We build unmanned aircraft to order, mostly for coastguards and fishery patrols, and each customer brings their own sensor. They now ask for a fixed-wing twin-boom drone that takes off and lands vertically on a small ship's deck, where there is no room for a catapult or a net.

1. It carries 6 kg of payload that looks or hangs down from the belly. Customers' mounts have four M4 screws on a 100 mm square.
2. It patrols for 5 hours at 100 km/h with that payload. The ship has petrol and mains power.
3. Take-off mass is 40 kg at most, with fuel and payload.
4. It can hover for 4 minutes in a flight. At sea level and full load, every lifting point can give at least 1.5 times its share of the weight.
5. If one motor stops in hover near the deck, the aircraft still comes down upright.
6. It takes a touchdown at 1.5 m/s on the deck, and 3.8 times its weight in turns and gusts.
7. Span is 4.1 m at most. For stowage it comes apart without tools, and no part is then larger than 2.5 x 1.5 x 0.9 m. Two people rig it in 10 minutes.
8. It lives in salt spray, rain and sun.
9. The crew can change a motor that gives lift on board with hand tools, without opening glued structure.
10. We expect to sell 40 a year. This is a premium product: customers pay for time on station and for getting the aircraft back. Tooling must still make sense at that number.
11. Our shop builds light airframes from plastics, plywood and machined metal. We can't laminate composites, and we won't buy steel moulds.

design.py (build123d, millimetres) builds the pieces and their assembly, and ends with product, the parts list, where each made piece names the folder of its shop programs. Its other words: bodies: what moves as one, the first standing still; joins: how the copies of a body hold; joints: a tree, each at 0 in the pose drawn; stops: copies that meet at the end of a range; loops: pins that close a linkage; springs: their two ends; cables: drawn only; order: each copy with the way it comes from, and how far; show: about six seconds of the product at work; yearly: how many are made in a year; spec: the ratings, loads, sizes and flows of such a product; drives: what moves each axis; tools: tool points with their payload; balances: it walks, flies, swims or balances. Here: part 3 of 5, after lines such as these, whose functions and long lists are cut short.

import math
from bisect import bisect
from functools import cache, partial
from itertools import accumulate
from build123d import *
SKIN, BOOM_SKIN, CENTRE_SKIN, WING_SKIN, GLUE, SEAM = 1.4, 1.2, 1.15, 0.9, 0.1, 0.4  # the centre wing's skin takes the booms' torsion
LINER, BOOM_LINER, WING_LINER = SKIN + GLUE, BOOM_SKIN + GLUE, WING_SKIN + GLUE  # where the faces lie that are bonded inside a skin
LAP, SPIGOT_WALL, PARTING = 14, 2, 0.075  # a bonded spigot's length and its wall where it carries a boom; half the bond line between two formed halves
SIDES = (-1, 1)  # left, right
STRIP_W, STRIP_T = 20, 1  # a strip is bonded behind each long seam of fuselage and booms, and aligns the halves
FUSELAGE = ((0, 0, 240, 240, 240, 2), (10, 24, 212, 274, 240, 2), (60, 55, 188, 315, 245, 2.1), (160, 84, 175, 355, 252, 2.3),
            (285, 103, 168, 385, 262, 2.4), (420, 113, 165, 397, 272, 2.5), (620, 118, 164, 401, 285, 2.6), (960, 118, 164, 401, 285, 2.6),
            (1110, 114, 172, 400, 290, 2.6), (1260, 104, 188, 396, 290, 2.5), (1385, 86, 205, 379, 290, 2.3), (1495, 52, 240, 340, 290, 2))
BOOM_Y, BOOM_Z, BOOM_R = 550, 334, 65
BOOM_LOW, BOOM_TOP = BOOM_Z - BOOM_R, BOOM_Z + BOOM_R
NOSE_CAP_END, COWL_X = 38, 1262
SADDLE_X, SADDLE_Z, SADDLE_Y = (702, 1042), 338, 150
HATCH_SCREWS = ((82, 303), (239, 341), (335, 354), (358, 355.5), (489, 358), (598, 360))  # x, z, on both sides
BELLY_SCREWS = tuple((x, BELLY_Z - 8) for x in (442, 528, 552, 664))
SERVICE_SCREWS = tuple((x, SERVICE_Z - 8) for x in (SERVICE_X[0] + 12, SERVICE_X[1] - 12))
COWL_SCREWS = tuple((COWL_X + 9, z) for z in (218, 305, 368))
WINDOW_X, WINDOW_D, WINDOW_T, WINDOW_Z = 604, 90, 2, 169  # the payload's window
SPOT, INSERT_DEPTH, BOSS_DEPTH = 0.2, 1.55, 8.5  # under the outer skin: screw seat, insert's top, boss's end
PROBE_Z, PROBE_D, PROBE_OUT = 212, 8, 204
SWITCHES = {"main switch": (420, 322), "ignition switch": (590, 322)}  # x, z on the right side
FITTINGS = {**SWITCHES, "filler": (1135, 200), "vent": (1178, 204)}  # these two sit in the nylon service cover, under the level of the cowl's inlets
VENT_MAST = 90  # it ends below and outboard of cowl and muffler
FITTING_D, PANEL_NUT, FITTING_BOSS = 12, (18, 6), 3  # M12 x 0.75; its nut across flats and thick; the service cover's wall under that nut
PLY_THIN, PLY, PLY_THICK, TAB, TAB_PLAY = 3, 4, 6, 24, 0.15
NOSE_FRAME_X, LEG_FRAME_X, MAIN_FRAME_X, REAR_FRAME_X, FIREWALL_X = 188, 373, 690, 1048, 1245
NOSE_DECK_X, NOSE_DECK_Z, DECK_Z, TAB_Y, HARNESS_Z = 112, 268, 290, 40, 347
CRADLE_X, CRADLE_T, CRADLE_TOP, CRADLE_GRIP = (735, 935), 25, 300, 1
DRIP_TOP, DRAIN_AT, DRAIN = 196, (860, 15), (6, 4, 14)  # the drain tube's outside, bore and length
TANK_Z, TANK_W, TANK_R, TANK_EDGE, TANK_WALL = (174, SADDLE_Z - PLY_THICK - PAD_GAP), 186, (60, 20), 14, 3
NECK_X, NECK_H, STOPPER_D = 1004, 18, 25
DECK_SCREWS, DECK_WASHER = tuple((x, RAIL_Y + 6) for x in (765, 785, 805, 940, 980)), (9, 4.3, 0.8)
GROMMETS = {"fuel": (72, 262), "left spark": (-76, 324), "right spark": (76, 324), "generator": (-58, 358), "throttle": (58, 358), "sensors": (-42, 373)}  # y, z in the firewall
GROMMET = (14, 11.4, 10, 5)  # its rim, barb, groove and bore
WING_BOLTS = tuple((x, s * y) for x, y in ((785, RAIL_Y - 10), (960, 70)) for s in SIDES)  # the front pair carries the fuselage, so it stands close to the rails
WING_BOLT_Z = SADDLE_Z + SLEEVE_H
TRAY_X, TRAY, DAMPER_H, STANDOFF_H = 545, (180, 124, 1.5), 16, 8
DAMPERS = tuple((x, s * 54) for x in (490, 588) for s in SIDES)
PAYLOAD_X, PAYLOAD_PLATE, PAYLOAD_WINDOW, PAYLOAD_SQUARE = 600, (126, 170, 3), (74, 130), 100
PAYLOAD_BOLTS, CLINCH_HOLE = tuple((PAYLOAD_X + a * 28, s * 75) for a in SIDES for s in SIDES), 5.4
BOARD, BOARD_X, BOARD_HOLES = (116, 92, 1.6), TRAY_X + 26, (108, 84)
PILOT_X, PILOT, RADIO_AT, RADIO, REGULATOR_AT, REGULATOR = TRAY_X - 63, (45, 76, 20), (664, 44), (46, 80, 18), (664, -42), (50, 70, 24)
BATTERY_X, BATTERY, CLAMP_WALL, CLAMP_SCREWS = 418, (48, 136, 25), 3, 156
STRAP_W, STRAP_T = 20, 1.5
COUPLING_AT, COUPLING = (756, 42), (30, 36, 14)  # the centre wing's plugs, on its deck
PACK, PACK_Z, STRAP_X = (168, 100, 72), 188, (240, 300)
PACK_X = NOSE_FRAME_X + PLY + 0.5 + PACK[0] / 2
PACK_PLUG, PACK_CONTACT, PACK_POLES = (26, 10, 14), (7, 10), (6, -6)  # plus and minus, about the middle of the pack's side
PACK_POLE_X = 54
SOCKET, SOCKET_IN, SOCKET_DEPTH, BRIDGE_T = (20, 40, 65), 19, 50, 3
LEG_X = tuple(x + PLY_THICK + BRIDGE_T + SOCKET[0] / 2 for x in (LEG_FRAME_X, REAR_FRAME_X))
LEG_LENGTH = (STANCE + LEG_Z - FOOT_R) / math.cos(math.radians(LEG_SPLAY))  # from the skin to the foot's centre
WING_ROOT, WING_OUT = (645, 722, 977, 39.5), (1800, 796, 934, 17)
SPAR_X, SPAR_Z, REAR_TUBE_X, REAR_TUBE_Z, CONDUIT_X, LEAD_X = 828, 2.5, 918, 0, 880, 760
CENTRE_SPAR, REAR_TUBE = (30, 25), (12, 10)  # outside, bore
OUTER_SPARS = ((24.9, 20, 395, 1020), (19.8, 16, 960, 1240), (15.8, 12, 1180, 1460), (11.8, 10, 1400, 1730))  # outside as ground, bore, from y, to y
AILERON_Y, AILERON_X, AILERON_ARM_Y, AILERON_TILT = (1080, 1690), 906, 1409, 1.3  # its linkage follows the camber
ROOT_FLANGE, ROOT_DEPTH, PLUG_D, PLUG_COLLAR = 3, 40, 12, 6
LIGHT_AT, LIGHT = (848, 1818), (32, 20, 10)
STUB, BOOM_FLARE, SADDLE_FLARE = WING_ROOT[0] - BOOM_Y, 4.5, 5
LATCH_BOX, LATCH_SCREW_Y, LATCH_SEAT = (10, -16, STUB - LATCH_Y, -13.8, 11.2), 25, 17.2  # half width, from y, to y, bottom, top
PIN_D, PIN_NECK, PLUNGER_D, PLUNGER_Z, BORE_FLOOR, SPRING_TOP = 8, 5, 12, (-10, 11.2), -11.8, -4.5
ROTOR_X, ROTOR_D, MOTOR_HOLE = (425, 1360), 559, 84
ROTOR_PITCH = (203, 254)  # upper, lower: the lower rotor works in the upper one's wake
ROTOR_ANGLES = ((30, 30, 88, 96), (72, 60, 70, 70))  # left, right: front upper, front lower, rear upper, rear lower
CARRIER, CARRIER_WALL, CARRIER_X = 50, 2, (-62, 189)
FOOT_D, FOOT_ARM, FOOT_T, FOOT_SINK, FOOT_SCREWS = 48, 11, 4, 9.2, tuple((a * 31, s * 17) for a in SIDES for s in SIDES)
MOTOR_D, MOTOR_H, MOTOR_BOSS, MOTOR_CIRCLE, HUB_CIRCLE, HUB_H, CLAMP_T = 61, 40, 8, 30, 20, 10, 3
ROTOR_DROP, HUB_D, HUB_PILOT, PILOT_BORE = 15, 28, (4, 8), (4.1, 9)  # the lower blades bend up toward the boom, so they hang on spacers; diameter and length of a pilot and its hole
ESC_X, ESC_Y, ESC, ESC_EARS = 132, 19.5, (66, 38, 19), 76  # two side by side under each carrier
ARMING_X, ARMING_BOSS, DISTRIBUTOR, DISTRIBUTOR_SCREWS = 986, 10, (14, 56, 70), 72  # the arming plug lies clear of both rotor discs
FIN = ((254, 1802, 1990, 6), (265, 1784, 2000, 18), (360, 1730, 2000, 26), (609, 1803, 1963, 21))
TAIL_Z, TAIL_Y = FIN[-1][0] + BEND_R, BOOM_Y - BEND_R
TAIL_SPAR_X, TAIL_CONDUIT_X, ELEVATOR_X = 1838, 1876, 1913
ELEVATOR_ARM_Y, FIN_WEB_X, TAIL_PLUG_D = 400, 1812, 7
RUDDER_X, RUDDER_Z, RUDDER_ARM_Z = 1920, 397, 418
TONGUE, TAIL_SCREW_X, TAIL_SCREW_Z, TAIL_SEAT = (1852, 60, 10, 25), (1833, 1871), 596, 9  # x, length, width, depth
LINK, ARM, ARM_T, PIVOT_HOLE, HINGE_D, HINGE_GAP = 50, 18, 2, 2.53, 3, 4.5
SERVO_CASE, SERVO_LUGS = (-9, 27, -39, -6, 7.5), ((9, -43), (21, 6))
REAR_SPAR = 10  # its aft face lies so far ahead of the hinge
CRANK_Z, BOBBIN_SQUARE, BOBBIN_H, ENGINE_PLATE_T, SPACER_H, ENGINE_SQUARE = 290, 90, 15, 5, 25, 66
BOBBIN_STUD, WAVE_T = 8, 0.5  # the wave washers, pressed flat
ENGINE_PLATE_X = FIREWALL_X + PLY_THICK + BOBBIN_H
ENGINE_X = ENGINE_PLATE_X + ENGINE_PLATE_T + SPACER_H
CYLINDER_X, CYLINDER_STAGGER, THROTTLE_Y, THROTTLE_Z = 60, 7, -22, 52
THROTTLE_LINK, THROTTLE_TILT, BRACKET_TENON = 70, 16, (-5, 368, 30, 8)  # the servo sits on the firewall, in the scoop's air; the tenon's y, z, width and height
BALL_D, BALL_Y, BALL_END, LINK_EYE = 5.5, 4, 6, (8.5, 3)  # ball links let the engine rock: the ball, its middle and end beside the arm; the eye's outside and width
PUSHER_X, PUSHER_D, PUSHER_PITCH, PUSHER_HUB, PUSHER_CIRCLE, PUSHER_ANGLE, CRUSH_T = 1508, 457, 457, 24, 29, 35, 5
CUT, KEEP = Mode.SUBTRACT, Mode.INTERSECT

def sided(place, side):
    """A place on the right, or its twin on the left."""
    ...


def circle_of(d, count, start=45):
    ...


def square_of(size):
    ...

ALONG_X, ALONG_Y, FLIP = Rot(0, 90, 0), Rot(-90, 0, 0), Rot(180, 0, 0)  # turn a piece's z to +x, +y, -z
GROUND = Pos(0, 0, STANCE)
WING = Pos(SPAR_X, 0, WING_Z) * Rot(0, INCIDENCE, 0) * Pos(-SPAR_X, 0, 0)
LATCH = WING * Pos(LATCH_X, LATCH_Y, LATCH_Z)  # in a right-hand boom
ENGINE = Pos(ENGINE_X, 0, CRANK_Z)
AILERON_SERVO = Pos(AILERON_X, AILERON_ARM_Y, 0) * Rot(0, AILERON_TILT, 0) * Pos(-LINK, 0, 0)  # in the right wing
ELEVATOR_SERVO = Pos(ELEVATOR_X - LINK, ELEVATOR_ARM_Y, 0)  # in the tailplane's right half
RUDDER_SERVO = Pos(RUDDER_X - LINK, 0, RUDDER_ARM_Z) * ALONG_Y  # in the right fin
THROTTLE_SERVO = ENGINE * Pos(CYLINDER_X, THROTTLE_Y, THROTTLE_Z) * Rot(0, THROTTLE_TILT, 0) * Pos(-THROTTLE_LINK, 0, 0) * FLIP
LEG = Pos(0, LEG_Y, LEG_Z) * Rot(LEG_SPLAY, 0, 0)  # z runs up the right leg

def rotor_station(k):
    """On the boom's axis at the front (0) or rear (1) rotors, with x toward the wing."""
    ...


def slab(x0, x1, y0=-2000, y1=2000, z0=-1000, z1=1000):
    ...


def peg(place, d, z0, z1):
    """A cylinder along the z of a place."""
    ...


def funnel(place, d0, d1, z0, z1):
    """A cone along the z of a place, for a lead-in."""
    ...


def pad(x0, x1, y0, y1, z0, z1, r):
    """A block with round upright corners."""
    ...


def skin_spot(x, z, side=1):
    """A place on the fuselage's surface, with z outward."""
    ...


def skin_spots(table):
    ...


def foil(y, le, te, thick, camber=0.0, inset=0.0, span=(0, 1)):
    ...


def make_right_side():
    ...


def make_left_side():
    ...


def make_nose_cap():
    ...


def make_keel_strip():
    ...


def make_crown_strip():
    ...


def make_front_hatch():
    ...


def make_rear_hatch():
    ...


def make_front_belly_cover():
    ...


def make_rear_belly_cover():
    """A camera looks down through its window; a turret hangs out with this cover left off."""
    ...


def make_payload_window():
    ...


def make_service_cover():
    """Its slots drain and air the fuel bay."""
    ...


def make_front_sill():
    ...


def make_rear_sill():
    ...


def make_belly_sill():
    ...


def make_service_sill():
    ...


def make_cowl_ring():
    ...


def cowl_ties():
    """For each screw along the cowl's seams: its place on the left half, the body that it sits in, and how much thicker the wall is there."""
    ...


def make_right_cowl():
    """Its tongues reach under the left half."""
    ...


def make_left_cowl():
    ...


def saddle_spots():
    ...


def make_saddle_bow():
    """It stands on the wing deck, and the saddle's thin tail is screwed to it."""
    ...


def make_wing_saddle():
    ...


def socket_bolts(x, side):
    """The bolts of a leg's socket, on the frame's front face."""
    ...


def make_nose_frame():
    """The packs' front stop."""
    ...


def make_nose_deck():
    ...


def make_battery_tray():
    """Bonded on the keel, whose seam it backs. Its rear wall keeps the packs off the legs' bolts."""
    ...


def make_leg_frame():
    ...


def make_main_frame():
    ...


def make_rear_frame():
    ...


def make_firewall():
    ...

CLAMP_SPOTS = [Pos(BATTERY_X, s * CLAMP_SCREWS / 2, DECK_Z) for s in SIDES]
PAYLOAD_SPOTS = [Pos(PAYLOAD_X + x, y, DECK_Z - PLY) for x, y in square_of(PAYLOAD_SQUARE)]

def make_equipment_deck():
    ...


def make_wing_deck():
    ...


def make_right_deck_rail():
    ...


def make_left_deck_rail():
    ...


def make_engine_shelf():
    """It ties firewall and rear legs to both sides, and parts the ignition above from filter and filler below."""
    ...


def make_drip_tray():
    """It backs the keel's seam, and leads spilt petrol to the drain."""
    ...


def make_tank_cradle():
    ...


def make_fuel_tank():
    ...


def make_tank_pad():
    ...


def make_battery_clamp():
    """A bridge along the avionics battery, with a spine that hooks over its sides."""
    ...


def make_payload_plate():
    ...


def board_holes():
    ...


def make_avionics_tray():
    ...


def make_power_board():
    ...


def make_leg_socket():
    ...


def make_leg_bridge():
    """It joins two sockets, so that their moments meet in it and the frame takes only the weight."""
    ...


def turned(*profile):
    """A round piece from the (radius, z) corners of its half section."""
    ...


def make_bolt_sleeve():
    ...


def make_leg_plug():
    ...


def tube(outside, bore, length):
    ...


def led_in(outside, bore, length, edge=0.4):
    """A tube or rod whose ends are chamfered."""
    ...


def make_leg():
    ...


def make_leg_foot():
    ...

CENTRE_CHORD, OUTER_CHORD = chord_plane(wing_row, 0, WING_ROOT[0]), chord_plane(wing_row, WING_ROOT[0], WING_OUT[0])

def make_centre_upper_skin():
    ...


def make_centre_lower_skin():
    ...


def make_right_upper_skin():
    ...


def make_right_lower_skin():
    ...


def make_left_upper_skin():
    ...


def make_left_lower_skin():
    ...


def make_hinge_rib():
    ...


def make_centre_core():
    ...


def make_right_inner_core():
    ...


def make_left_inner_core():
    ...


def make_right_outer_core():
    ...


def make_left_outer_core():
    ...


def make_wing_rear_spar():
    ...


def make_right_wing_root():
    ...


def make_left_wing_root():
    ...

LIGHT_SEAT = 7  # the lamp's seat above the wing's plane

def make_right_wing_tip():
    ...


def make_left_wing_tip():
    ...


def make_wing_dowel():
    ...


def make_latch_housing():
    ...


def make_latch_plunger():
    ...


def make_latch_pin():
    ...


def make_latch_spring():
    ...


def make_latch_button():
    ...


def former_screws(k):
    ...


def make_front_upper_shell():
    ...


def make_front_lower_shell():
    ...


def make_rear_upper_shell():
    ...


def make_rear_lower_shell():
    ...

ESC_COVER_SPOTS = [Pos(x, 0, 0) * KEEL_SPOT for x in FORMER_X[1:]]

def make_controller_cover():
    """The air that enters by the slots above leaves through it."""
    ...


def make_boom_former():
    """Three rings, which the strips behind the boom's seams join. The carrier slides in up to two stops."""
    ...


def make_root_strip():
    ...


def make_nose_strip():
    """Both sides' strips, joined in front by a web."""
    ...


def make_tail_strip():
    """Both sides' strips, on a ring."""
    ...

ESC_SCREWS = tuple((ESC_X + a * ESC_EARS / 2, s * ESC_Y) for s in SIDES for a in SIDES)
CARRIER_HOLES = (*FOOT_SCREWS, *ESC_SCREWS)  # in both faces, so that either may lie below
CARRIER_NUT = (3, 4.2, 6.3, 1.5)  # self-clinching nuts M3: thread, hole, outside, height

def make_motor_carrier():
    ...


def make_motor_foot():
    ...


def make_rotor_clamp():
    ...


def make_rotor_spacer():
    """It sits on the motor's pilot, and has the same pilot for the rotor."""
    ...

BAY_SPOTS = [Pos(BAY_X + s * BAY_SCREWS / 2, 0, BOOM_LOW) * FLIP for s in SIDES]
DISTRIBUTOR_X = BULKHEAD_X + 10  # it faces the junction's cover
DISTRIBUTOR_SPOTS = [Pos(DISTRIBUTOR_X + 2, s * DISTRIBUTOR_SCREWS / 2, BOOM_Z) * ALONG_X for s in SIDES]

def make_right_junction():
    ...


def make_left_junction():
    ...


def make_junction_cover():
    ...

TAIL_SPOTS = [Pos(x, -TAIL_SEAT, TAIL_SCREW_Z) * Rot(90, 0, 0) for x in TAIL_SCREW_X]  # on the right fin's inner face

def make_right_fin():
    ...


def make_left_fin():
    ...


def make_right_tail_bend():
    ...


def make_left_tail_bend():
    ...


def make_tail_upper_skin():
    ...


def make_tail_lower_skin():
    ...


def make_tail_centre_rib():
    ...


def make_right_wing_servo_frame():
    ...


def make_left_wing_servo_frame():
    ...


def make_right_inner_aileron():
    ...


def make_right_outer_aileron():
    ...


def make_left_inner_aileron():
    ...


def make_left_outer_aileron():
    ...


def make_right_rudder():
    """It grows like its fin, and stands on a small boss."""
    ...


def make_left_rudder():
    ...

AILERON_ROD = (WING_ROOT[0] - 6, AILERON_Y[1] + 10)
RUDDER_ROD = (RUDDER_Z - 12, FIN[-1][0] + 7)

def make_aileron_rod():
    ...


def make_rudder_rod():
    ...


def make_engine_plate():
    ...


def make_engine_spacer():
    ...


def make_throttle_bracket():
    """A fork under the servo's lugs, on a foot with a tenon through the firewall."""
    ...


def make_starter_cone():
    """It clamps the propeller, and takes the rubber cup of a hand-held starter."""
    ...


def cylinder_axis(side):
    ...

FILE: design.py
def make_crankcase():
    with BuildPart() as case:
        add(ALONG_X * pad(-40, 40, -40, 40, 0, 8, 7))
        add(ALONG_X * turned((0, 8), (31, 8), (31, 96), (19, 112), (19, 144), (0, 144)))
        for s in SIDES:
            fins = [p for z in range(46, 110, 6) for p in ((21, z), (31, z), (31, z + 2), (21, z + 2))]
            add(cylinder_axis(s) * turned((0, 20), (25, 20), (25, 40), (21, 40), *fins, (21, 112), (8, 112), (8, 118), (0, 118)))
        add(peg(ALONG_X, 15.1, 20, 144), mode=CUT)
        add([peg(Pos(0, y, z) * ALONG_X, 5, 0, 8) for y, z in square_of(ENGINE_SQUARE)], mode=CUT)
    return case.part


def make_crank_pickup():
    """It faces the magnet in the generator rotor's rim."""
    with BuildPart() as pickup:
        add(pad(129, 141, -6, 6, 15, 38, 2))
        add(peg(ALONG_X, 38, 112, 144), mode=CUT)
    return pickup.part


def make_plug_cap():
    return turned((0, 0), (10, 0), (10, 18), (8, 21), (0, 21))


def make_crankshaft():
    """With the generator's rotor and the propeller flange; z runs aft from the engine's back."""
    flange = PUSHER_X - ENGINE_X
    with BuildPart() as shaft:
        add(turned((0, 21), (7.5, 21), (7.5, 166), (33, 166), (33, 142), (37, 142), (37, 170), (34, 173), (22, 173), (22, flange), (5, flange), (5, flange + 28), (0, flange + 28)))
        add([peg(p, 5, flange - 16, flange) for p in circle_of(PUSHER_CIRCLE, 6, 30)], mode=CUT)
    return shaft.part


def stator_stack(hub, outside, z0, z1, bore):
    """Twelve wound teeth on a hub."""
    with BuildSketch(Plane.XY.offset(z0)) as teeth:
        Circle(hub / 2)
        with PolarLocations((hub + outside) / 4 - 1, 12):
            Rectangle((outside - hub) / 2 + 1, hub / 4.6)
        Circle(bore / 2, mode=CUT)
    extrude(teeth.sketch, amount=z1 - z0)


def make_generator_stator():
    with BuildPart() as stator:
        stator_stack(38, 65, 144, 164, 16)
    return stator.part


def make_muffler():
    with BuildPart() as muffler:
        add(Pos(CYLINDER_X, 0, -52) * ALONG_Y * turned((0, -56), (13, -56), (18, -51), (18, 51), (13, 56), (0, 56)))
        add([peg(Pos(CYLINDER_X + s * CYLINDER_STAGGER, s * 36), 14, -45, -15) for s in SIDES])
        add(peg(Pos(CYLINDER_X, 0), 16, -100, -55))
        add(peg(Pos(CYLINDER_X, 0), 14, -100, -60), mode=CUT)
        add([peg(cylinder_axis(s), d, z0, z1) for s in SIDES for d, z0, z1 in ((50, 20, 40), (42, 40, 46))], mode=CUT)
        add(peg(ALONG_X, 62, 8, 96), mode=CUT)
    return muffler.part


def make_carburettor():
    with BuildPart() as body:
        add(pad(CYLINDER_X - 15, CYLINDER_X + 15, -15, 15, 28, 62, 4))
        add(Pos(CYLINDER_X, 0) * turned((0, 62), (11, 62), (11, 70), (15, 76), (0, 76)))
        add(peg(Pos(CYLINDER_X, 0, 46) * ALONG_Y, 5, 14, 24))  # fuel inlet
        add([peg(ALONG_X, 62, 8, 96), peg(Pos(CYLINDER_X, 0), 18, 60, 76), peg(Pos(CYLINDER_X, 0, THROTTLE_Z) * ALONG_Y, 6, -15, -7)], mode=CUT)
        add([peg(cylinder_axis(s), 50, 20, 40) for s in SIDES], mode=CUT)
    return body.part


@cache
def make_servo_arm():
    """A servo's output with its arm; the throttle lever has the same shape."""
    with BuildPart() as arm:
        with BuildSketch(Plane.XZ):
            Circle(4.5)
            Polygon((-4.4, 0), (-3.2, -ARM), (3.2, -ARM), (4.4, 0), align=None)
            with Locations((0, -ARM)):
                Circle(3.2)
                Circle(PIVOT_HOLE / 2, mode=CUT)
        extrude(amount=ARM_T / 2, both=True)
        add(peg(ALONG_Y, 5.9, -13.9, 0))
    return arm.part


def make_servo():
    x0, x1, y0, y1, h = SERVO_CASE
    with BuildPart() as case:
        add(slab(x0, x1, y0, y1, -h, h))
        fillet(case.edges().filter_by(Axis.Y), 1.5)
        add([pad(x - 4, x + 4, min(y - 4, y1 - 4), max(y + 4, y0 + 4), -1, 1, 2) for x, y in SERVO_LUGS])
        add([peg(ALONG_Y, 6, -14, y1), *(peg(Pos(*at), 2.7, -1, 1) for at in SERVO_LUGS)], mode=CUT)
    return case.part


def pushrod(link):
    with BuildPart() as rod:
        with BuildSketch(Plane.XZ):
            with Locations((3.5, 0), (link - 3.5, 0)):
                RectangleRounded(13, 6, 2.9)
        extrude(amount=3, both=True)
        add(peg(ALONG_X, 3, 8, link - 8))
        add([slab(x - 7.5, x + 7.5, -ARM_T / 2 - 0.1, ARM_T / 2 + 0.1) for x in (0, link)], mode=CUT)
        add([peg(Pos(x, 0) * ALONG_Y, d, y0, y1) for x in (0, link) for d, y0, y1 in ((2, -3, -1), (PIVOT_HOLE, 1, 3))], mode=CUT)
    return rod.part


def make_throttle_pushrod():
    outside, width = LINK_EYE
    ends = [Pos(x, BALL_Y) * ALONG_Y for x in (0, THROTTLE_LINK)]
    with BuildPart() as rod:
        add([*(peg(p, outside, -width / 2, width / 2) for p in ends), peg(Pos(0, BALL_Y) * ALONG_X, 2.8, 0, THROTTLE_LINK)])
        with Locations(*ends):
            Sphere(BALL_D / 2 + 0.03, mode=CUT)
    return rod.part


def make_link_ball():
    """Captive in the pushrod's eye; its collar is bolted against the arm."""
    with BuildPart() as ball:
        with Locations((0, 0, BALL_Y)):
            Sphere(BALL_D / 2)
        add(peg(Pos(), 4, ARM_T / 2, BALL_Y))
        add([peg(Pos(), BALL_D, BALL_END, BALL_END + 1), peg(Pos(), PIVOT_HOLE, 0, BALL_END)], mode=CUT)
    return ball.part


def make_clevis_screw():
    """Its shoulder seats on the clevis's far cheek, so that the fork isn't squeezed."""
    return socket_head(turned((0, -6.1), (1, -6.1), (1, -4.1), (1.25, -4.1), (1.25, 0), (2.25, 0), (2.25, 1.4), (0, 1.4)), 2.5, 1.4)


def make_motor_stator():
    with BuildPart() as stator:
        add(turned((5, 0), (MOTOR_D / 2 - 2, 0), (MOTOR_D / 2, 2), (MOTOR_D / 2, 9), (9, 9), (9, 33), (4.05, 33), (4.05, 3), (5, 3)))
        stator_stack(30, 53, 13, 31, 17)
        add([peg(p, 4, 0, 8) for p in circle_of(MOTOR_CIRCLE, 4)], mode=CUT)
    return stator.part


def make_motor_bell():
    r, top = MOTOR_D / 2, MOTOR_H + MOTOR_BOSS
    with BuildPart() as bell:
        add(turned((0, 0.5), (4.8, 0.5), (4.8, 2.9), (4, 2.9), (4, 33.1), (7, 33.1), (7, 35), (r - 3.5, 35), (r - 3.5, 10), (r, 10), (r, MOTOR_H - 3), (r - 3, MOTOR_H),
                   (14, MOTOR_H), (14, top), (2, top), (2, top + 8), (0, top + 8)))
        add([peg(p, 3, top - 9, top) for p in circle_of(HUB_CIRCLE, 4)], mode=CUT)
        add([peg(p, 9, 34, MOTOR_H) for p in circle_of(41, 8, 0)], mode=CUT)
    return bell.part


def propeller(diameter, pitch, blade, hub_d, hub_h, hand):
    """Two blades along x; hand 1 pushes toward +z when it turns anticlockwise. blade: share of the radius, chord, thickness."""
    sections = []
    for share, chord, thick in blade:
        r = share * diameter / 2
        twist = min(math.degrees(math.atan(pitch / (2 * math.pi * r))), math.degrees(math.asin(min(1, (0.5 * hub_h + max(r - hub_d / 2, 0) * 0.5) / chord))))
        sections.append(Pos(r, 0, hub_h / 2) * Rot(twist, 0, 0) * Rot(0, 0, -90) * foil(0, -chord / 2, chord / 2, thick, 0.03))
    one = Solid.make_loft(sections)
    one = one if hand > 0 else one.mirror(Plane.XZ)
    add(peg(Pos(), hub_d, 0, hub_h))
    add([one, one.rotate(Axis.Z, 180)])


ROTOR_BLADE = ((0.035, 20, 6), (0.15, 33, 5.5), (0.27, 47, 5), (0.39, 50, 4.4), (0.52, 46, 3.8), (0.65, 40, 3.2), (0.77, 33, 2.6), (0.89, 24, 2), (1, 9, 1))
PUSHER_BLADE = ((0.05, 28, 15), (0.19, 34, 14), (0.33, 42, 11), (0.47, 45, 8.5), (0.61, 42, 6.5), (0.75, 36, 5), (0.88, 27, 3.5), (1, 11, 1.5))


def lift_rotor(hand, lower):
    with BuildPart() as rotor:
        propeller(ROTOR_D, ROTOR_PITCH[lower], ROTOR_BLADE, 34, HUB_H, hand)
        add([peg(Pos(), 4.05, -1, HUB_H + 1), *(peg(p, 3.2, -1, HUB_H + 1) for p in circle_of(HUB_CIRCLE, 4))], mode=CUT)
    return rotor.part


def make_pusher_propeller():
    with BuildPart() as prop:
        propeller(PUSHER_D, PUSHER_PITCH, PUSHER_BLADE, 46, PUSHER_HUB, -1)
        add([peg(Pos(), 10.05, -1, PUSHER_HUB + 1), *(peg(p, 5.2, -1, PUSHER_HUB + 1) for p in circle_of(PUSHER_CIRCLE, 6, 30))], mode=CUT)
    return prop.part


def make_motor_controller():
    length, width, height = ESC
    with BuildPart() as esc:
        add([pad(-length / 2, length / 2, -width / 2, width / 2, 0, height - 5, 3), pad(-ESC_EARS / 2 - 4, ESC_EARS / 2 + 4, -5, 5, 0, 2, 3)])
        add([slab(-length / 2 + 3, length / 2 - 3, y - 1, y + 1, height - 5, height) for y in range(-15, 16, 6)])
        add([peg(Pos(s * ESC_EARS / 2, 0), 3.4, 0, 2) for s in SIDES], mode=CUT)
    return esc.part


def housing(length, width, height, r=3):
    """A cased unit that stands on z = 0."""
    with BuildPart() as unit:
        with BuildSketch():
            RectangleRounded(length, width, r)
        extrude(amount=height)
        chamfer(unit.edges().group_by(Axis.Z)[-1], 1)
    return unit.part


def soft_pack(length, width, height):
    with BuildPart() as pack:
        Box(length, width, height, align=(Align.CENTER, Align.CENTER, Align.MIN))
        fillet(pack.edges(), 3)
    return pack.part


def strap(width, height):
    """A closed loop round a section of that width and height, which stands on z = 0."""
    with BuildPart() as loop:
        with BuildSketch(Plane.YZ):
            with Locations((0, height / 2)):
                RectangleRounded(width + 2 * STRAP_T, height + 2 * STRAP_T, STRAP_T)
                Rectangle(width, height, mode=CUT)
        extrude(amount=STRAP_W / 2, both=True)
    return loop.part


def make_distribution_board():
    depth, width, height = DISTRIBUTOR
    with BuildPart() as unit:
        add([pad(-height / 2, height / 2, -width / 2, width / 2, 0, depth, 4), pad(-5, 5, -DISTRIBUTOR_SCREWS / 2 - 5, DISTRIBUTOR_SCREWS / 2 + 5, 0, 2, 3)])
        add([peg(Pos(0, s * DISTRIBUTOR_SCREWS / 2), 3.2, 0, 2) for s in SIDES], mode=CUT)
    return unit.part


def make_data_radio():
    with BuildPart() as radio:
        add(housing(*RADIO))
        add(peg(Pos(-10, 30), 8, 17, 38))  # its antenna
    return radio.part


def make_fuel_filter():
    with BuildPart() as unit:
        add(Pos(0, 0, 10) * ALONG_X * turned((0, -28), (2, -28), (2, -18), (7, -15), (7, 15), (2, 18), (2, 28), (0, 28)))
        add(slab(-8, 8, -6, 6, 0, 6))
    return unit.part


NIPPLES = circle_of(14, 3, 60)  # feed, vent, fill


def make_tank_stopper():
    with BuildPart() as stopper:
        add(turned((0, -14), (0.53 * STOPPER_D, -14), (0.53 * STOPPER_D, 0), (16, 0), (16, 4), (0, 4)))  # its screw has swelled it
        add([peg(p, 4, -20, 14) for p in NIPPLES])
        add([peg(p, 3, -20, 14) for p in NIPPLES], mode=CUT)
    return stopper.part


def make_neck_clip():
    bore = STOPPER_D + 2 * TANK_WALL
    with BuildPart() as clip:
        add([peg(Pos(), bore + 1.4, 0, 9), peg(Pos(bore / 2 + 4, 0, 4.5) * ALONG_Y, 8, -10, 10)])
        add(peg(Pos(), bore, -1, 10), mode=CUT)
    return clip.part


def make_grommet():
    rim, barb, groove, bore = (d / 2 for d in GROMMET)
    return turned((bore, -3), (groove - 0.5, -3), (barb, 0), (groove, 0), (groove, PLY_THICK), (rim, PLY_THICK), (rim, PLY_THICK + 2), (bore, PLY_THICK + 2))


def make_saddle_socket():
    length, width, height = COUPLING
    with BuildPart() as socket:
        add(housing(*COUPLING))
        add(pad(4 - length / 2, length / 2 - 4, 4 - width / 2, width / 2 - 4, 5, height, 2), mode=CUT)
    return socket.part


def make_saddle_plug():
    length, width, height = COUPLING
    with BuildPart() as plug:
        add([housing(length, width, 18), pad(4 - length / 2, length / 2 - 4, 4 - width / 2, width / 2 - 4, 6 - height, 0, 2)])
    return plug.part


def panel_fitting(inside, *head):
    """A sealed fitting for a 12 mm hole; z = 0 is the skin's outside."""
    return turned((0, -inside), (FITTING_D / 2 - 0.05, -inside), (FITTING_D / 2 - 0.05, 0), (8, 0), (8, 2), *head, (0, head[-1][1]))


def make_panel_nut():
    flats, thick = PANEL_NUT
    with BuildPart() as nut:
        with BuildSketch():
            RegularPolygon(flats / 2, 6, major_radius=False)
        extrude(amount=thick)
        add(turned((FITTING_D / 2, 0), (flats / 2, 0), (flats / 2 + 1.5, 1.2), (flats / 2 + 1.5, thick - 1.2), (flats / 2, thick), (FITTING_D / 2, thick)), mode=KEEP)
    return nut.part


PACK_SOCKETS = [Pos(PACK_POLE_X, PACK[1] / 2, z) * ALONG_Y for z in PACK_POLES]  # about the pack's middle


def make_lift_pack():
    with BuildPart() as pack:
        add(Pos(0, 0, -PACK[2] / 2) * soft_pack(*PACK))
        add([peg(p, PACK_CONTACT[0], -PACK_CONTACT[1] - 1, 0) for p in PACK_SOCKETS], mode=CUT)
    return pack.part


def make_pack_plug():
    with BuildPart() as plug:
        add([housing(*PACK_PLUG), peg(Pos(), PACK_CONTACT[0], -PACK_CONTACT[1], 0)])
    return plug.part


def bobbin(d, height, thread, stud):
    """A rubber mount with a stud below and a tapped hole above."""
    return turned((0, -stud), (thread / 2, -stud), (thread / 2, 0), (d / 2, 0), (d / 2, height), (thread / 2, height), (thread / 2, 0.4 * height), (0, 0.4 * height))


def make_tray_damper():
    """A slender waist of soft silicone between two hexagons, which a spanner holds."""
    with BuildPart() as damper:
        add(turned((0, -6), (2, -6), (2, 0), (4.5, 0), (4.5, 2), (2.5, 4), (2.5, 9), (4.5, 11), (4.5, DAMPER_H), (0, DAMPER_H)))
        with BuildSketch(Plane.XY, Plane.XY.offset(DAMPER_H - 2)):
            RegularPolygon(5, 6, major_radius=False)
        extrude(amount=2)
        add(peg(Pos(), 4, DAMPER_H - 5.5, DAMPER_H), mode=CUT)
    return damper.part


def tee_nut(d, board):
    flange, barrel = d + 3.5, 0.625 * d
    return turned((d / 2, -1.3), (flange, -1.3), (flange, 0), (barrel, 0), (barrel, board - 0.2), (d / 2, board - 0.2))


def make_probe():
    r = PROBE_D / 2
    return turned((1, -PROBE_OUT), (r - 1, -PROBE_OUT + 2), (r, -PROBE_OUT + 7), (r, NOSE_CAP_END + LAP), (2, NOSE_CAP_END + LAP), (2, 62), (1, 62))


def make_tip_light():
    length, width, height = LIGHT
    with BuildPart() as lamp:
        add(pad(-length / 2, length / 2, -width / 2, width / 2, 0, height, width / 2 - 0.2))
        fillet(lamp.edges().group_by(Axis.Z)[-1], 7.5)
    return lamp.part


def blind_socket(d):
    return turned((0, -16), (d / 2 - 0.05, -16), (d / 2 - 0.05, 0), (d / 3 + 0.05, 0), (d / 3 + 0.05, -8), (0, -8))


def blind_plug(d):
    return turned((0, -7.5), (d / 3 - 0.5, -7.5), (d / 3, -7), (d / 3, 0), (d / 2 - 0.05, 0), (d / 2 - 0.05, 14), (0, 14))


# ---------------------------------------------------------------- standard parts
def shank(d, length):
    return (0, -length), (0.39 * d, -length), (d / 2, 0.12 * d - length)


def socket_head(body, d, top):
    with BuildPart() as screw:
        add(body)
        with BuildSketch(Plane.XY.offset(top)):
            RegularPolygon(0.31 * d, 6, major_radius=False)
        extrude(amount=-0.33 * d, mode=CUT)
    return screw.part


def button_screw(d, length):
    return socket_head(turned(*shank(d, length), (d / 2, 0), (0.95 * d, 0), (0.95 * d, 0.08 * d), (0.86 * d, 0.22 * d), (0.39 * d, 0.55 * d), (0, 0.55 * d)), d, 0.55 * d)


def cap_screw(d, length):
    r = {2.5: 2.25, 3: 2.75, 5: 4.25, 6: 5}[d]
    return socket_head(turned(*shank(d, length), (d / 2, 0), (r, 0), (r, 0.9 * d), (0.9 * r, d), (0, d)), d, d)


def countersunk_screw(d, length):
    return socket_head(turned(*shank(d, length), (d / 2, -0.62 * d), (1.12 * d, 0), (0, 0)), d, 0)


def tapping_screw(d, length):
    return turned((0, -length), (0.1 * d, -length), (d / 2, 0.8 * d - length), (d / 2, 0), (0.95 * d, 0), (0.95 * d, 0.48 * d), (0.63 * d, 0.83 * d), (0, 0.83 * d))


def set_screw(d, length):
    return socket_head(turned(*shank(d, length), (d / 2, 0), (0, 0)), d, 0)


def clinch_nut(d, hole, outside, height):
    return turned((d / 2, -0.9), (hole / 2, -0.9), (hole / 2, 0), (outside / 2, 0), (outside / 2, height), (d / 2, height))


def lock_nut():
    with BuildPart() as nut:
        with BuildSketch():
            RegularPolygon(2.5, 6, major_radius=False)
        extrude(amount=2)
        add(funnel(Pos(), 4.7, 4, 2, 2.75))
        add(peg(Pos(), 2.5, 0, 2.75), mode=CUT)
    return nut.part


def insert(d, length):
    return turned((d / 2, -length), (d / 2 + 0.5, -length), (d / 2 + 0.5, 0), (d / 2, 0))


# ---------------------------------------------------------------- where the copies stand
HERE, TAIL = Location(), Pos(0, 0, TAIL_Z)
BOOMS = [Pos(0, s * BOOM_Y, 0) for s in SIDES]
STATIONS = [boom * rotor_station(k) for boom in BOOMS for k in (0, 1)]  # left front, left rear, right front, right rear
FEET = [station * Rot(180 * lower, 0, 0) * Pos(0, 0, CARRIER / 2) for station in STATIONS for lower in (0, 1)]  # upper, lower
MOTORS = [foot * Pos(0, 0, FOOT_T) for foot in FEET]
CARRIER_NUTS = [foot * Pos(x, y, -CARRIER_WALL) * FLIP for m, foot in enumerate(FEET) for x, y in (CARRIER_HOLES if m % 2 else FOOT_SCREWS)]
BELLS = [motor * Rot(0, 0, angle * (-1) ** k) for k, (motor, angle) in enumerate(zip(MOTORS, sum(ROTOR_ANGLES, ())))]
HUBS = [bell * Pos(0, 0, MOTOR_H + MOTOR_BOSS + ROTOR_DROP * (k % 2)) for k, bell in enumerate(BELLS)]
ROTORS = [hub * Pos(0, 0, HUB_H) * FLIP if k % 2 else hub for k, hub in enumerate(HUBS)]  # all blades face upward
HANDS = [s * fore * upper for s in SIDES for fore in (1, -1) for upper in (1, -1)]  # 1 turns anticlockwise, seen from above
CRANK = ENGINE * ALONG_X * Rot(0, 0, PUSHER_ANGLE)
FLANGE = CRANK * Pos(0, 0, PUSHER_X - ENGINE_X)
STOPPER = Pos(NECK_X, 0, TANK_Z[1] + NECK_H)
TRAY_Z = DECK_Z + DAMPER_H
GNSS_AT, AIRSPEED_AT = ((NOSE_DECK_X + 24, 0, NOSE_DECK_Z), (1000, -62, SADDLE_Z)), (165, -48, NOSE_DECK_Z)
# name, place as if right-handed, 1 or -1 for its mirror image, travel each way
SERVOS = [(f"{name} {what}", place, s, travel) for what, place, travel in (
    ("aileron", WING * AILERON_SERVO, 20), ("elevator", TAIL * ELEVATOR_SERVO, 25), ("rudder", BOOMS[1] * RUDDER_SERVO, 25))
    for name, s in zip(("left", "right"), SIDES)] + [("throttle", THROTTLE_SERVO, 1, 37.5)]
LINKS = [LINK] * 6 + [THROTTLE_LINK]


def at_servo(k, local=HERE, turned_over=HERE):
    """A place in the linkage of servo k; in a mirrored one, a piece that has no twin is turned over."""
    _, place, hand, _ = SERVOS[k]
    return sided(place * local, hand) * (turned_over if hand < 0 else HERE)


def both(place):
    return [sided(place, s) for s in SIDES]


def along_wing(x, z, y0):
    return both(WING * Pos(x, y0, z) * ALONG_Y)


def outer_spar(k):
    """One length of the stepped spar, and its places."""
    outside, bore, y0, y1 = OUTER_SPARS[k]
    return led_in(outside, bore, y1 - y0), along_wing(SPAR_X, SPAR_Z, y0)


def ribs_at(frame, y, thickness):
    return [frame * Pos(0, -y, 0), frame * Pos(0, y - thickness, 0)]


def cover_spots():
    on_fuselage = [p for table in (HATCH_SCREWS, BELLY_SCREWS, SERVICE_SCREWS, COWL_SCREWS) for p in skin_spots(table)]
    return [*on_fuselage, *(station * p for station in STATIONS for p in ESC_COVER_SPOTS), *(place for place, *_ in cowl_ties()), *(boom * p for boom in BOOMS for p in BAY_SPOTS), *saddle_spots()]


def fitting(name):
    return skin_spot(*FITTINGS[name])


HINGE = Pos(LINK, 0, 0)
LINK_ENDS = [at_servo(6, Pos(x, 0, -ARM) * ALONG_Y) for x in (0, THROTTLE_LINK)]  # in the servo's arm and the throttle lever
LEGS = [sided(Pos(x, 0, 0) * LEG, s) for x in LEG_X for s in SIDES]
LEG_BOLTS = [p for x in LEG_X for s in SIDES for p in socket_bolts(x, s)]
LATCHES = both(BOOMS[1] * LATCH)
TAIL_SCREWS = [sided(BOOMS[1] * p, s) for s in SIDES for p in TAIL_SPOTS]
FORMER_SCREWS = [boom * p * Pos(0, 0, 2 * GLUE) for boom in BOOMS for k in (0, 1) for p in former_screws(k)]
BOBBINS = [Pos(FIREWALL_X + PLY_THICK, y, CRANK_Z + z) * ALONG_X for y, z in square_of(BOBBIN_SQUARE)]
MOUNT_SCREWS = [p * Pos(0, 0, BOBBIN_H + ENGINE_PLATE_T) for p in BOBBINS]
ENGINE_BOLTS = [Pos(ENGINE_PLATE_X, y, CRANK_Z + z) * Rot(0, -90, 0) for y, z in square_of(ENGINE_SQUARE)]
PUSHER_BOLTS = [FLANGE * Pos(0, 0, PUSHER_HUB + CRUSH_T) * p for p in circle_of(PUSHER_CIRCLE, 6, 30)]
ON_WASHER = Pos(0, 0, WAVE_T)
ARMING = [boom * Pos(ARMING_X, 0, BOOM_LOW) * FLIP for boom in BOOMS]
TAIL_PLUGS = [boom * Pos(TONGUE[0], 0, FIN[-1][0] - TONGUE[3]) for boom in BOOMS]
IGNITION_X, MONITOR_AT, RADAR_X = 1205, (1188, -55, DECK_Z), LEG_FRAME_X + PLY_THICK + 20
FILTER_AT, FLOW_AT, PAYLOAD_SOCKET_AT = (1190, 0, DECK_Z - PLY), (1190, 70, DECK_Z - PLY), (510, -60, DECK_Z - PLY)  # these hang under shelf and deck
RAIL_SPOTS = [Pos(x, s * y, SADDLE_Z - PLY_THICK) for s in SIDES for x, y in DECK_SCREWS]
COUPLINGS = [Pos(COUPLING_AT[0], s * COUPLING_AT[1], SADDLE_Z) for s in SIDES]
PACKS = [Pos(PACK_X, 0, PACK_Z + PACK[2] / 2), Pos(PACK_X, 0, PACK_Z + 1.5 * PACK[2]) * FLIP]  # the lower one feeds the right boom
ROTOR_KINDS = {(1, 0): "Anticlockwise rotor", (-1, 0): "Clockwise rotor", (1, 1): "Lower anticlockwise rotor", (-1, 1): "Lower clockwise rotor"}
KINDS = [(hand, m % 2) for m, hand in enumerate(HANDS)]
LIGHTS = both(WING * Pos(*LIGHT_AT, LIGHT_SEAT))

if __name__ == "__main__":
    skin_screws = cover_spots()
    copies = lambda piece, places: [GROUND * place * piece for place in places]
    rotors = lambda *kind: copies(lift_rotor(*kind), (place for place, other in zip(ROTORS, KINDS) if other == kind))
    assembly = Compound(children=[
        GROUND * make_right_side(),  # Right side-1
        GROUND * make_left_side(),  # Left side-1
        GROUND * make_nose_cap(),  # Nose cap-1
        GROUND * make_front_hatch(),  # Front hatch-1
        GROUND * make_rear_hatch(),  # Rear hatch-1
        GROUND * make_front_belly_cover(),  # Front belly cover-1
        GROUND * make_rear_belly_cover(),  # Rear belly cover-1
        GROUND * Pos(WINDOW_X, 0, WINDOW_Z) * make_payload_window(),  # Payload window-1
        GROUND * make_service_cover(),  # Service cover-1
        GROUND * make_front_sill(),  # Front sill-1
        GROUND * make_rear_sill(),  # Rear sill-1
        GROUND * make_belly_sill(),  # Belly sill-1
        GROUND * make_service_sill(),  # Service sill-1
        GROUND * make_cowl_ring(),  # Cowl ring-1
        GROUND * make_keel_strip(),  # Keel strip-1
        GROUND * make_crown_strip(),  # Crown strip-1
        GROUND * make_drip_tray(),  # Drip tray-1
        GROUND * Pos(*DRAIN_AT, FUSELAGE[6][2] + LINER + STRIP_T) * FLIP * tube(*DRAIN),  # Drain tube-1
        GROUND * make_left_cowl(),  # Left cowl-1
        GROUND * make_right_cowl(),  # Right cowl-1
        *copies(insert(3, 5), (p * Pos(0, 0, -INSERT_DEPTH) for p in skin_screws)),  # Cover insert
        *copies(button_screw(3, 6), (p * Pos(0, 0, -SPOT) for p in skin_screws)),  # Cover screw
        GROUND * Pos(0, 0, PROBE_Z) * ALONG_X * make_probe(),  # Probe-1
        GROUND * make_nose_frame(),  # Nose frame-1
        GROUND * make_nose_deck(),  # Nose deck-1
        GROUND * make_leg_frame(),  # Leg frame-1
        GROUND * make_main_frame(),  # Main frame-1
        GROUND * make_rear_frame(),  # Rear frame-1
        GROUND * make_firewall(),  # Firewall-1
        GROUND * make_equipment_deck(),  # Equipment deck-1
        GROUND * make_left_deck_rail(),  # Left deck rail-1
        GROUND * make_right_deck_rail(),  # Right deck rail-1
        *copies(insert(4, 8), RAIL_SPOTS),  # Rail insert
        GROUND * make_wing_deck(),  # Wing deck-1
        GROUND * make_saddle_bow(),  # Saddle bow-1
        *copies(tube(*DECK_WASHER), (p * Pos(0, 0, PLY_THICK) for p in RAIL_SPOTS)),  # Deck washer
        *copies(button_screw(4, 14), (p * Pos(0, 0, PLY_THICK + DECK_WASHER[2]) for p in RAIL_SPOTS)),  # Deck screw
        *copies(make_saddle_socket(), COUPLINGS),  # Saddle socket
        *copies(make_saddle_plug(), (p * Pos(0, 0, COUPLING[2]) for p in COUPLINGS)),  # Saddle plug
        *copies(make_grommet(), (Pos(FIREWALL_X, *at) * ALONG_X for at in GROMMETS.values())),  # Grommet
        GROUND * make_engine_shelf(),  # Engine shelf-1
        *copies(make_tank_cradle(), (Pos(x - CRADLE_X[0], 0, 0) for x in CRADLE_X)),  # Tank cradle
        GROUND * make_fuel_tank(),  # Fuel tank-1

        *copies(make_tank_pad(), (*(Pos(x, 0, SADDLE_Z - PLY_THICK) * FLIP * Rot(0, 0, 90) for x in (740, 950)),
                                  *(Pos(x, 0, 247) * Rot(0, a, 0) for x, a in ((MAIN_FRAME_X + PLY_THICK, 90), (REAR_FRAME_X, -90))))),  # Tank pad
        GROUND * STOPPER * make_tank_stopper(),  # Tank stopper-1
        GROUND * STOPPER * Pos(0, 0, -11) * make_neck_clip(),  # Neck clip-1
        GROUND * Pos(FILTER_AT) * FLIP * Rot(0, 0, 90) * make_fuel_filter(),  # Fuel filter-1
        GROUND * Pos(FLOW_AT) * FLIP * housing(26, 20, 20),  # Fuel flow sensor-1
        GROUND * fitting("filler") * panel_fitting(16, (4, 2), (4, 4)),  # Filler valve-1
        GROUND * fitting("vent") * panel_fitting(16, (3, 2), (3, VENT_MAST)),  # Vent valve-1
        *copies(panel_fitting(22, (2, 3), (2.5, 12)), map(fitting, ("main switch", "ignition switch"))),  # Switch
        *copies(make_panel_nut(), (*(fitting(name) * Pos(0, 0, -SKIN - 0.3 if name in SWITCHES else -FITTING_BOSS) * FLIP for name in FITTINGS),
                                   *(p * Pos(0, 0, -ARMING_BOSS) * FLIP for p in ARMING))),  # Panel nut
        *copies(make_leg_bridge(), (Pos(x + PLY_THICK, 0, 0) for x in (LEG_FRAME_X, REAR_FRAME_X))),  # Leg bridge
        *copies(make_leg_socket(), (leg * Pos(0, 0, SOCKET_IN) for leg in LEGS)),  # Leg socket
        *copies(tube(10, 5.3, 1), LEG_BOLTS),  # Washer
        *copies(button_screw(5, 20), (p * Pos(0, 0, 1) for p in LEG_BOLTS)),  # Socket bolt
        *copies(make_leg_plug(), (leg * Pos(0, 0, SOCKET_IN + SOCKET_DEPTH) for leg in LEGS)),  # Leg plug
        *copies(make_leg(), (leg * Pos(0, 0, -LEG_LENGTH) for leg in LEGS)),  # Leg
        *copies(make_leg_foot(), (leg * Pos(0, 0, -LEG_LENGTH) for leg in LEGS)),  # Leg foot
        GROUND * Pos(PAYLOAD_X, 0, DECK_Z - PLY - PAYLOAD_PLATE[2]) * make_payload_plate(),  # Payload plate-1
        *copies(clinch_nut(4, CLINCH_HOLE, 7.9, 2), PAYLOAD_SPOTS),  # Payload nut
        *copies(tee_nut(4, PLY), (Pos(x, y, DECK_Z) * FLIP for x, y in PAYLOAD_BOLTS)),  # Payload tee nut
        *copies(button_screw(4, 10), (Pos(x, y, DECK_Z - PLY - PAYLOAD_PLATE[2]) * FLIP for x, y in PAYLOAD_BOLTS)),  # Payload screw
        GROUND * Pos(PAYLOAD_SOCKET_AT) * FLIP * housing(24, 16, 12),  # Payload socket-1
        *copies(tee_nut(4, PLY), (Pos(x, y, DECK_Z - PLY) for x, y in DAMPERS)),  # Damper tee nut
        *copies(make_tray_damper(), (Pos(x, y, DECK_Z) for x, y in DAMPERS)),  # Tray damper
        GROUND * Pos(TRAY_X, 0, TRAY_Z) * make_avionics_tray(),  # Avionics tray-1
        *copies(button_screw(4, 6), (Pos(x, y, TRAY_Z + TRAY[2]) for x, y in DAMPERS)),  # Tray screw
        *copies(tube(4.2, 3, STANDOFF_H), (Pos(BOARD_X + x, y, TRAY_Z) for x, y in board_holes())),  # Standoff
        GROUND * Pos(BOARD_X, 0, TRAY_Z + STANDOFF_H) * make_power_board(),  # Power board-1
        *copies(button_screw(3, 6), (Pos(BOARD_X + x, y, TRAY_Z + STANDOFF_H + BOARD[2]) for x, y in board_holes())),  # Board screw
        GROUND * Pos(PILOT_X, 0, TRAY_Z + TRAY[2]) * housing(*PILOT),  # Autopilot-1
        GROUND * Pos(*RADIO_AT, DECK_Z) * make_data_radio(),  # Data radio-1
        *copies(housing(44, 44, 14, 21), (Pos(at) for at in GNSS_AT)),  # Satellite antenna
        GROUND * Pos(AIRSPEED_AT) * housing(24, 18, 12),  # Airspeed sensor-1
        GROUND * Pos(RADAR_X, 0, 205) * FLIP * housing(40, 60, 16),  # Radar altimeter-1
        GROUND * Pos(BATTERY_X, 0, DECK_Z) * soft_pack(*BATTERY),  # Avionics battery-1
        GROUND * Pos(BATTERY_X, 0, DECK_Z) * make_battery_clamp(),  # Battery clamp-1
        *copies(tee_nut(4, PLY), (p * Pos(0, 0, -PLY) for p in CLAMP_SPOTS)),  # Clamp tee nut
        *copies(button_screw(4, 10), (p * Pos(0, 0, CLAMP_WALL) for p in CLAMP_SPOTS)),  # Clamp screw
        GROUND * Pos(*REGULATOR_AT, DECK_Z) * housing(*REGULATOR),  # Generator regulator-1
        GROUND * Pos(IGNITION_X, 0, DECK_Z) * housing(54, 44, 22),  # Ignition unit-1
        GROUND * Pos(MONITOR_AT) * housing(30, 36, 14),  # Engine monitor-1
        GROUND * make_battery_tray(),  # Battery tray-1
        *copies(make_lift_pack(), PACKS),  # Lift pack
        *copies(make_pack_plug(), (pack * p for pack in PACKS for p in PACK_SOCKETS)),  # Pack plug
        *copies(strap(PACK[1], 2 * PACK[2] + 2), (Pos(x, 0, PACK_Z - 2) for x in STRAP_X)),  # Pack strap
        *copies(tee_nut(5, PLY_THICK), (p * Pos(0, 0, -PLY_THICK) for p in BOBBINS)),  # Firewall tee nut
        *copies(bobbin(20, BOBBIN_H, 5, BOBBIN_STUD), BOBBINS),  # Engine bobbin
        *copies(tube(10, 5.3, WAVE_T), (*MOUNT_SCREWS, *ENGINE_BOLTS, *PUSHER_BOLTS)),  # Wave washer
        *copies(button_screw(5, 12), (p * ON_WASHER for p in MOUNT_SCREWS)),  # Mount screw
        GROUND * Pos(ENGINE_PLATE_X, 0, CRANK_Z) * make_engine_plate(),  # Engine plate-1
        *copies(make_engine_spacer(), (ENGINE * Pos(-SPACER_H, y, z) * ALONG_X for y, z in square_of(ENGINE_SQUARE))),  # Engine spacer
        *copies(cap_screw(5, 40), (p * ON_WASHER for p in ENGINE_BOLTS)),  # Engine bolt
        GROUND * ENGINE * make_crankcase(),  # Crankcase-1
        *copies(make_plug_cap(), (ENGINE * cylinder_axis(s) * Pos(0, 0, 118) for s in SIDES)),  # Plug cap
        GROUND * ENGINE * make_crank_pickup(),  # Crank pickup-1
        GROUND * ENGINE * cylinder_axis(-1) * Pos(0, 0, 112) * tube(22, 16, 1.5),  # Head sensor-1
        GROUND * ENGINE * make_muffler(),  # Muffler-1
        GROUND * ENGINE * make_carburettor(),  # Carburettor-1
        GROUND * at_servo(6, Pos(THROTTLE_LINK, 0, 0)) * make_servo_arm(),  # Throttle lever-1
        GROUND * ENGINE * ALONG_X * make_generator_stator(),  # Generator stator-1
        GROUND * CRANK * make_crankshaft(),  # Crankshaft-1
        GROUND * FLANGE * Pos(0, 0, PUSHER_HUB) * FLIP * make_pusher_propeller(),  # Pusher propeller-1
        GROUND * FLANGE * Pos(0, 0, PUSHER_HUB) * make_starter_cone(),  # Starter cone-1
        *copies(cap_screw(5, 40), (p * ON_WASHER for p in PUSHER_BOLTS)),  # Propeller bolt
        GROUND * make_throttle_bracket(),  # Throttle bracket-1
        *copies(tapping_screw(2.2, 9.5), (at_servo(6, Pos(x, y, -1) * FLIP) for x, y in SERVO_LUGS)),  # Throttle servo screw
        GROUND * make_wing_saddle(),  # Wing saddle-1
        *copies(make_bolt_sleeve(), (Pos(x, y, SADDLE_Z) for x, y in WING_BOLTS)),  # Bolt sleeve
        *copies(tee_nut(6, PLY_THICK), (Pos(x, y, SADDLE_Z - PLY_THICK) for x, y in WING_BOLTS)),  # Wing tee nut
        *copies(tube(12, 6.4, WAVE_T), (Pos(x, y, WING_BOLT_Z) for x, y in WING_BOLTS)),  # Wing washer
        *copies(cap_screw(6, 40), (Pos(x, y, WING_BOLT_Z) * ON_WASHER for x, y in WING_BOLTS)),  # Wing bolt
        GROUND * along_wing(SPAR_X, SPAR_Z, -WING_ROOT[0])[1] * led_in(*CENTRE_SPAR, 2 * WING_ROOT[0]),  # Centre spar-1
        GROUND * along_wing(REAR_TUBE_X, REAR_TUBE_Z, -WING_ROOT[0])[1] * led_in(*REAR_TUBE, 2 * WING_ROOT[0]),  # Centre rear spar-1
        *copies(make_centre_upper_skin(), (WING * CENTRE_CHORD * Pos(0, y, 0) for y in (STUB - BOOM_Y, SADDLE_Y))),  # Centre upper skin
        *copies(make_centre_lower_skin(), (WING * CENTRE_CHORD * Pos(0, y, 0) for y in (STUB - BOOM_Y, SADDLE_Y))),  # Centre lower skin
        *copies(make_centre_core(), (WING * Pos(0, y, 0) for y in (STUB - BOOM_Y - SADDLE_Y, 0))),  # Centre core
        GROUND * BOOMS[0] * make_left_junction(),  # Left junction-1
        GROUND * BOOMS[1] * make_right_junction(),  # Right junction-1
        *copies(make_latch_housing(), (p * Rot(0, 0, 90 - 90 * s) for p, s in zip(LATCHES, SIDES))),  # Latch housing
        *copies(make_latch_spring(), (p * Pos(0, 0, BORE_FLOOR) for p in LATCHES)),  # Latch spring
        *copies(make_latch_plunger(), LATCHES),  # Latch plunger
        *copies(make_latch_button(), LATCHES),  # Latch button
        *copies(button_screw(4, 12), both(BOOMS[1] * LATCH * Pos(0, LATCH_SCREW_Y, LATCH_SEAT))),  # Latch screw
        *copies(make_latch_pin(), both(BOOMS[1] * LATCH * ALONG_Y)),  # Latch pin
        *copies(blind_socket(PLUG_D), along_wing(CONDUIT_X, SPAR_Z, WING_ROOT[0])),  # Wing socket
        *copies(blind_plug(PLUG_D), along_wing(CONDUIT_X, SPAR_Z, WING_ROOT[0])),  # Wing plug
        *copies(make_wing_dowel(), along_wing(REAR_TUBE_X, REAR_TUBE_Z, WING_ROOT[0] - ROOT_DEPTH)),  # Wing dowel
        *copies(*outer_spar(0)),  # Joiner spar
        *copies(*outer_spar(1)),  # Middle spar
        *copies(*outer_spar(2)),  # Outer spar
        *copies(*outer_spar(3)),  # Tip spar
        GROUND * WING * make_left_wing_root(),  # Left wing root-1
        GROUND * WING * make_right_wing_root(),  # Right wing root-1
        *copies(make_hinge_rib(), ribs_at(WING, AILERON_Y[0], PLY_THICK)),  # Hinge rib
        GROUND * WING * make_left_inner_core(),  # Left inner core-1
        GROUND * WING * make_right_inner_core(),  # Right inner core-1
        GROUND * WING * make_left_outer_core(),  # Left outer core-1
        GROUND * WING * make_right_outer_core(),  # Right outer core-1
        *copies(make_wing_rear_spar(), (WING * Pos(2 * (AILERON_X - REAR_SPAR) - PLY_THIN, 0, 0) * Rot(0, 0, 180), WING)),  # Wing rear spar
        GROUND * WING * make_left_wing_servo_frame(),  # Left wing servo frame-1
        GROUND * WING * make_right_wing_servo_frame(),  # Right wing servo frame-1
        GROUND * sided(WING * OUTER_CHORD, -1) * make_left_upper_skin(),  # Left upper skin-1
        GROUND * WING * OUTER_CHORD * make_right_upper_skin(),  # Right upper skin-1
        GROUND * sided(WING * OUTER_CHORD, -1) * make_left_lower_skin(),  # Left lower skin-1
        GROUND * WING * OUTER_CHORD * make_right_lower_skin(),  # Right lower skin-1
        GROUND * WING * make_left_wing_tip(),  # Left wing tip-1
        GROUND * WING * make_right_wing_tip(),  # Right wing tip-1
        GROUND * LIGHTS[0] * make_tip_light(),  # Red light-1
        GROUND * LIGHTS[1] * make_tip_light(),  # Green light-1
        GROUND * at_servo(0, HINGE) * make_left_inner_aileron(),  # Left inner aileron-1
        GROUND * at_servo(0, HINGE) * make_left_outer_aileron(),  # Left outer aileron-1
        GROUND * at_servo(1, HINGE) * make_right_inner_aileron(),  # Right inner aileron-1
        GROUND * at_servo(1, HINGE) * make_right_outer_aileron(),  # Right outer aileron-1
        *copies(make_aileron_rod(), along_wing(AILERON_X, 0, AILERON_ROD[0])),  # Aileron rod
        *copies(make_front_upper_shell(), BOOMS),  # Front upper shell
        *copies(make_front_lower_shell(), BOOMS),  # Front lower shell
        *copies(make_rear_upper_shell(), BOOMS),  # Rear upper shell
        *copies(make_rear_lower_shell(), BOOMS),  # Rear lower shell
        *copies(make_boom_former(), STATIONS),  # Boom former
        *copies(make_nose_strip(), BOOMS),  # Nose strip
        *copies(make_root_strip(), (boom * Pos(0, 0, BOOM_Z) * turn for boom in BOOMS for turn in (FLIP, HERE))),  # Root strip
        *copies(make_tail_strip(), BOOMS),  # Tail strip
        *copies(tapping_screw(2.9, 9.5), FORMER_SCREWS),  # Former screw
        *copies(make_motor_carrier(), STATIONS),  # Motor carrier
        *copies(clinch_nut(*CARRIER_NUT), CARRIER_NUTS),  # Carrier nut
        *copies(make_motor_controller(), (foot * Pos(ESC_X, s * ESC_Y, 0) for foot in FEET[1::2] for s in SIDES)),  # Motor controller
        *copies(button_screw(3, 6), (foot * Pos(x, y, 2) for foot in FEET[1::2] for x, y in ESC_SCREWS)),  # Controller screw
        *copies(make_controller_cover(), STATIONS),  # Controller cover
        *copies(make_motor_foot(), FEET),  # Motor foot
        *copies(cap_screw(3, 8), (motor * Pos(x, y, 0) for motor in MOTORS for x, y in FOOT_SCREWS)),  # Foot screw
        *copies(countersunk_screw(4, 10), (foot * p * Pos(0, 0, 0.12) * FLIP for foot in FEET for p in circle_of(MOTOR_CIRCLE, 4))),  # Motor screw
        *copies(make_motor_stator(), MOTORS),  # Motor stator
        *copies(make_motor_bell(), BELLS),  # Motor bell
        *copies(make_rotor_spacer(), (hub * Pos(0, 0, -ROTOR_DROP) for hub in HUBS[1::2])),  # Rotor spacer
        *rotors(1, 0),  # Anticlockwise rotor
        *rotors(-1, 0),  # Clockwise rotor
        *rotors(1, 1),  # Lower anticlockwise rotor
        *rotors(-1, 1),  # Lower clockwise rotor
        *copies(make_rotor_clamp(), (hub * Pos(0, 0, HUB_H) for hub in HUBS)),  # Rotor clamp
        *copies(button_screw(3, 20), (hub * Pos(0, 0, HUB_H + CLAMP_T) * p for hub in HUBS[::2] for p in circle_of(HUB_CIRCLE, 4))),  # Rotor screw
        *copies(button_screw(3, 35), (hub * Pos(0, 0, HUB_H + CLAMP_T) * p for hub in HUBS[1::2] for p in circle_of(HUB_CIRCLE, 4))),  # Long rotor screw
        *copies(make_distribution_board(), (boom * Pos(DISTRIBUTOR_X, 0, BOOM_Z) * ALONG_X for boom in BOOMS)),  # Distribution board
        *copies(tapping_screw(2.9, 9.5), (boom * p for boom in BOOMS for p in DISTRIBUTOR_SPOTS)),  # Distribution screw
        *copies(panel_fitting(20, (5, 2), (5, 8)), ARMING),  # Arming plug
        *copies(make_junction_cover(), BOOMS),  # Junction cover
        GROUND * BOOMS[0] * make_left_fin(),  # Left fin-1
        GROUND * BOOMS[1] * make_right_fin(),  # Right fin-1
        GROUND * at_servo(4, HINGE) * make_left_rudder(),  # Left rudder-1
        GROUND * at_servo(5, HINGE) * make_right_rudder(),  # Right rudder-1
        *copies(make_rudder_rod(), (boom * Pos(RUDDER_X, 0, RUDDER_ROD[0]) for boom in BOOMS)),  # Rudder rod
        GROUND * BOOMS[0] * make_left_tail_bend(),  # Left tail bend-1
        GROUND * BOOMS[1] * make_right_tail_bend(),  # Right tail bend-1
        *copies(blind_socket(TAIL_PLUG_D), TAIL_PLUGS),  # Tail socket
        *copies(blind_plug(TAIL_PLUG_D), TAIL_PLUGS),  # Tail plug
        *copies(insert(4, 8), (p * Pos(0, 0, TONGUE[2] / 2 - TAIL_SEAT) for p in TAIL_SCREWS)),  # Tail insert
        *copies(button_screw(4, 12), TAIL_SCREWS),  # Tail screw
        GROUND * TAIL * make_tail_upper_skin(),  # Tail upper skin-1
        GROUND * TAIL * make_tail_lower_skin(),  # Tail lower skin-1
        GROUND * TAIL * Pos(TAIL_SPAR_X, -TAIL_Y, 0) * ALONG_Y * led_in(*REAR_TUBE, 2 * TAIL_Y),  # Tail spar-1
        GROUND * TAIL * Pos(0, -PLY_THICK / 2, 0) * make_tail_centre_rib(),  # Tail centre rib-1
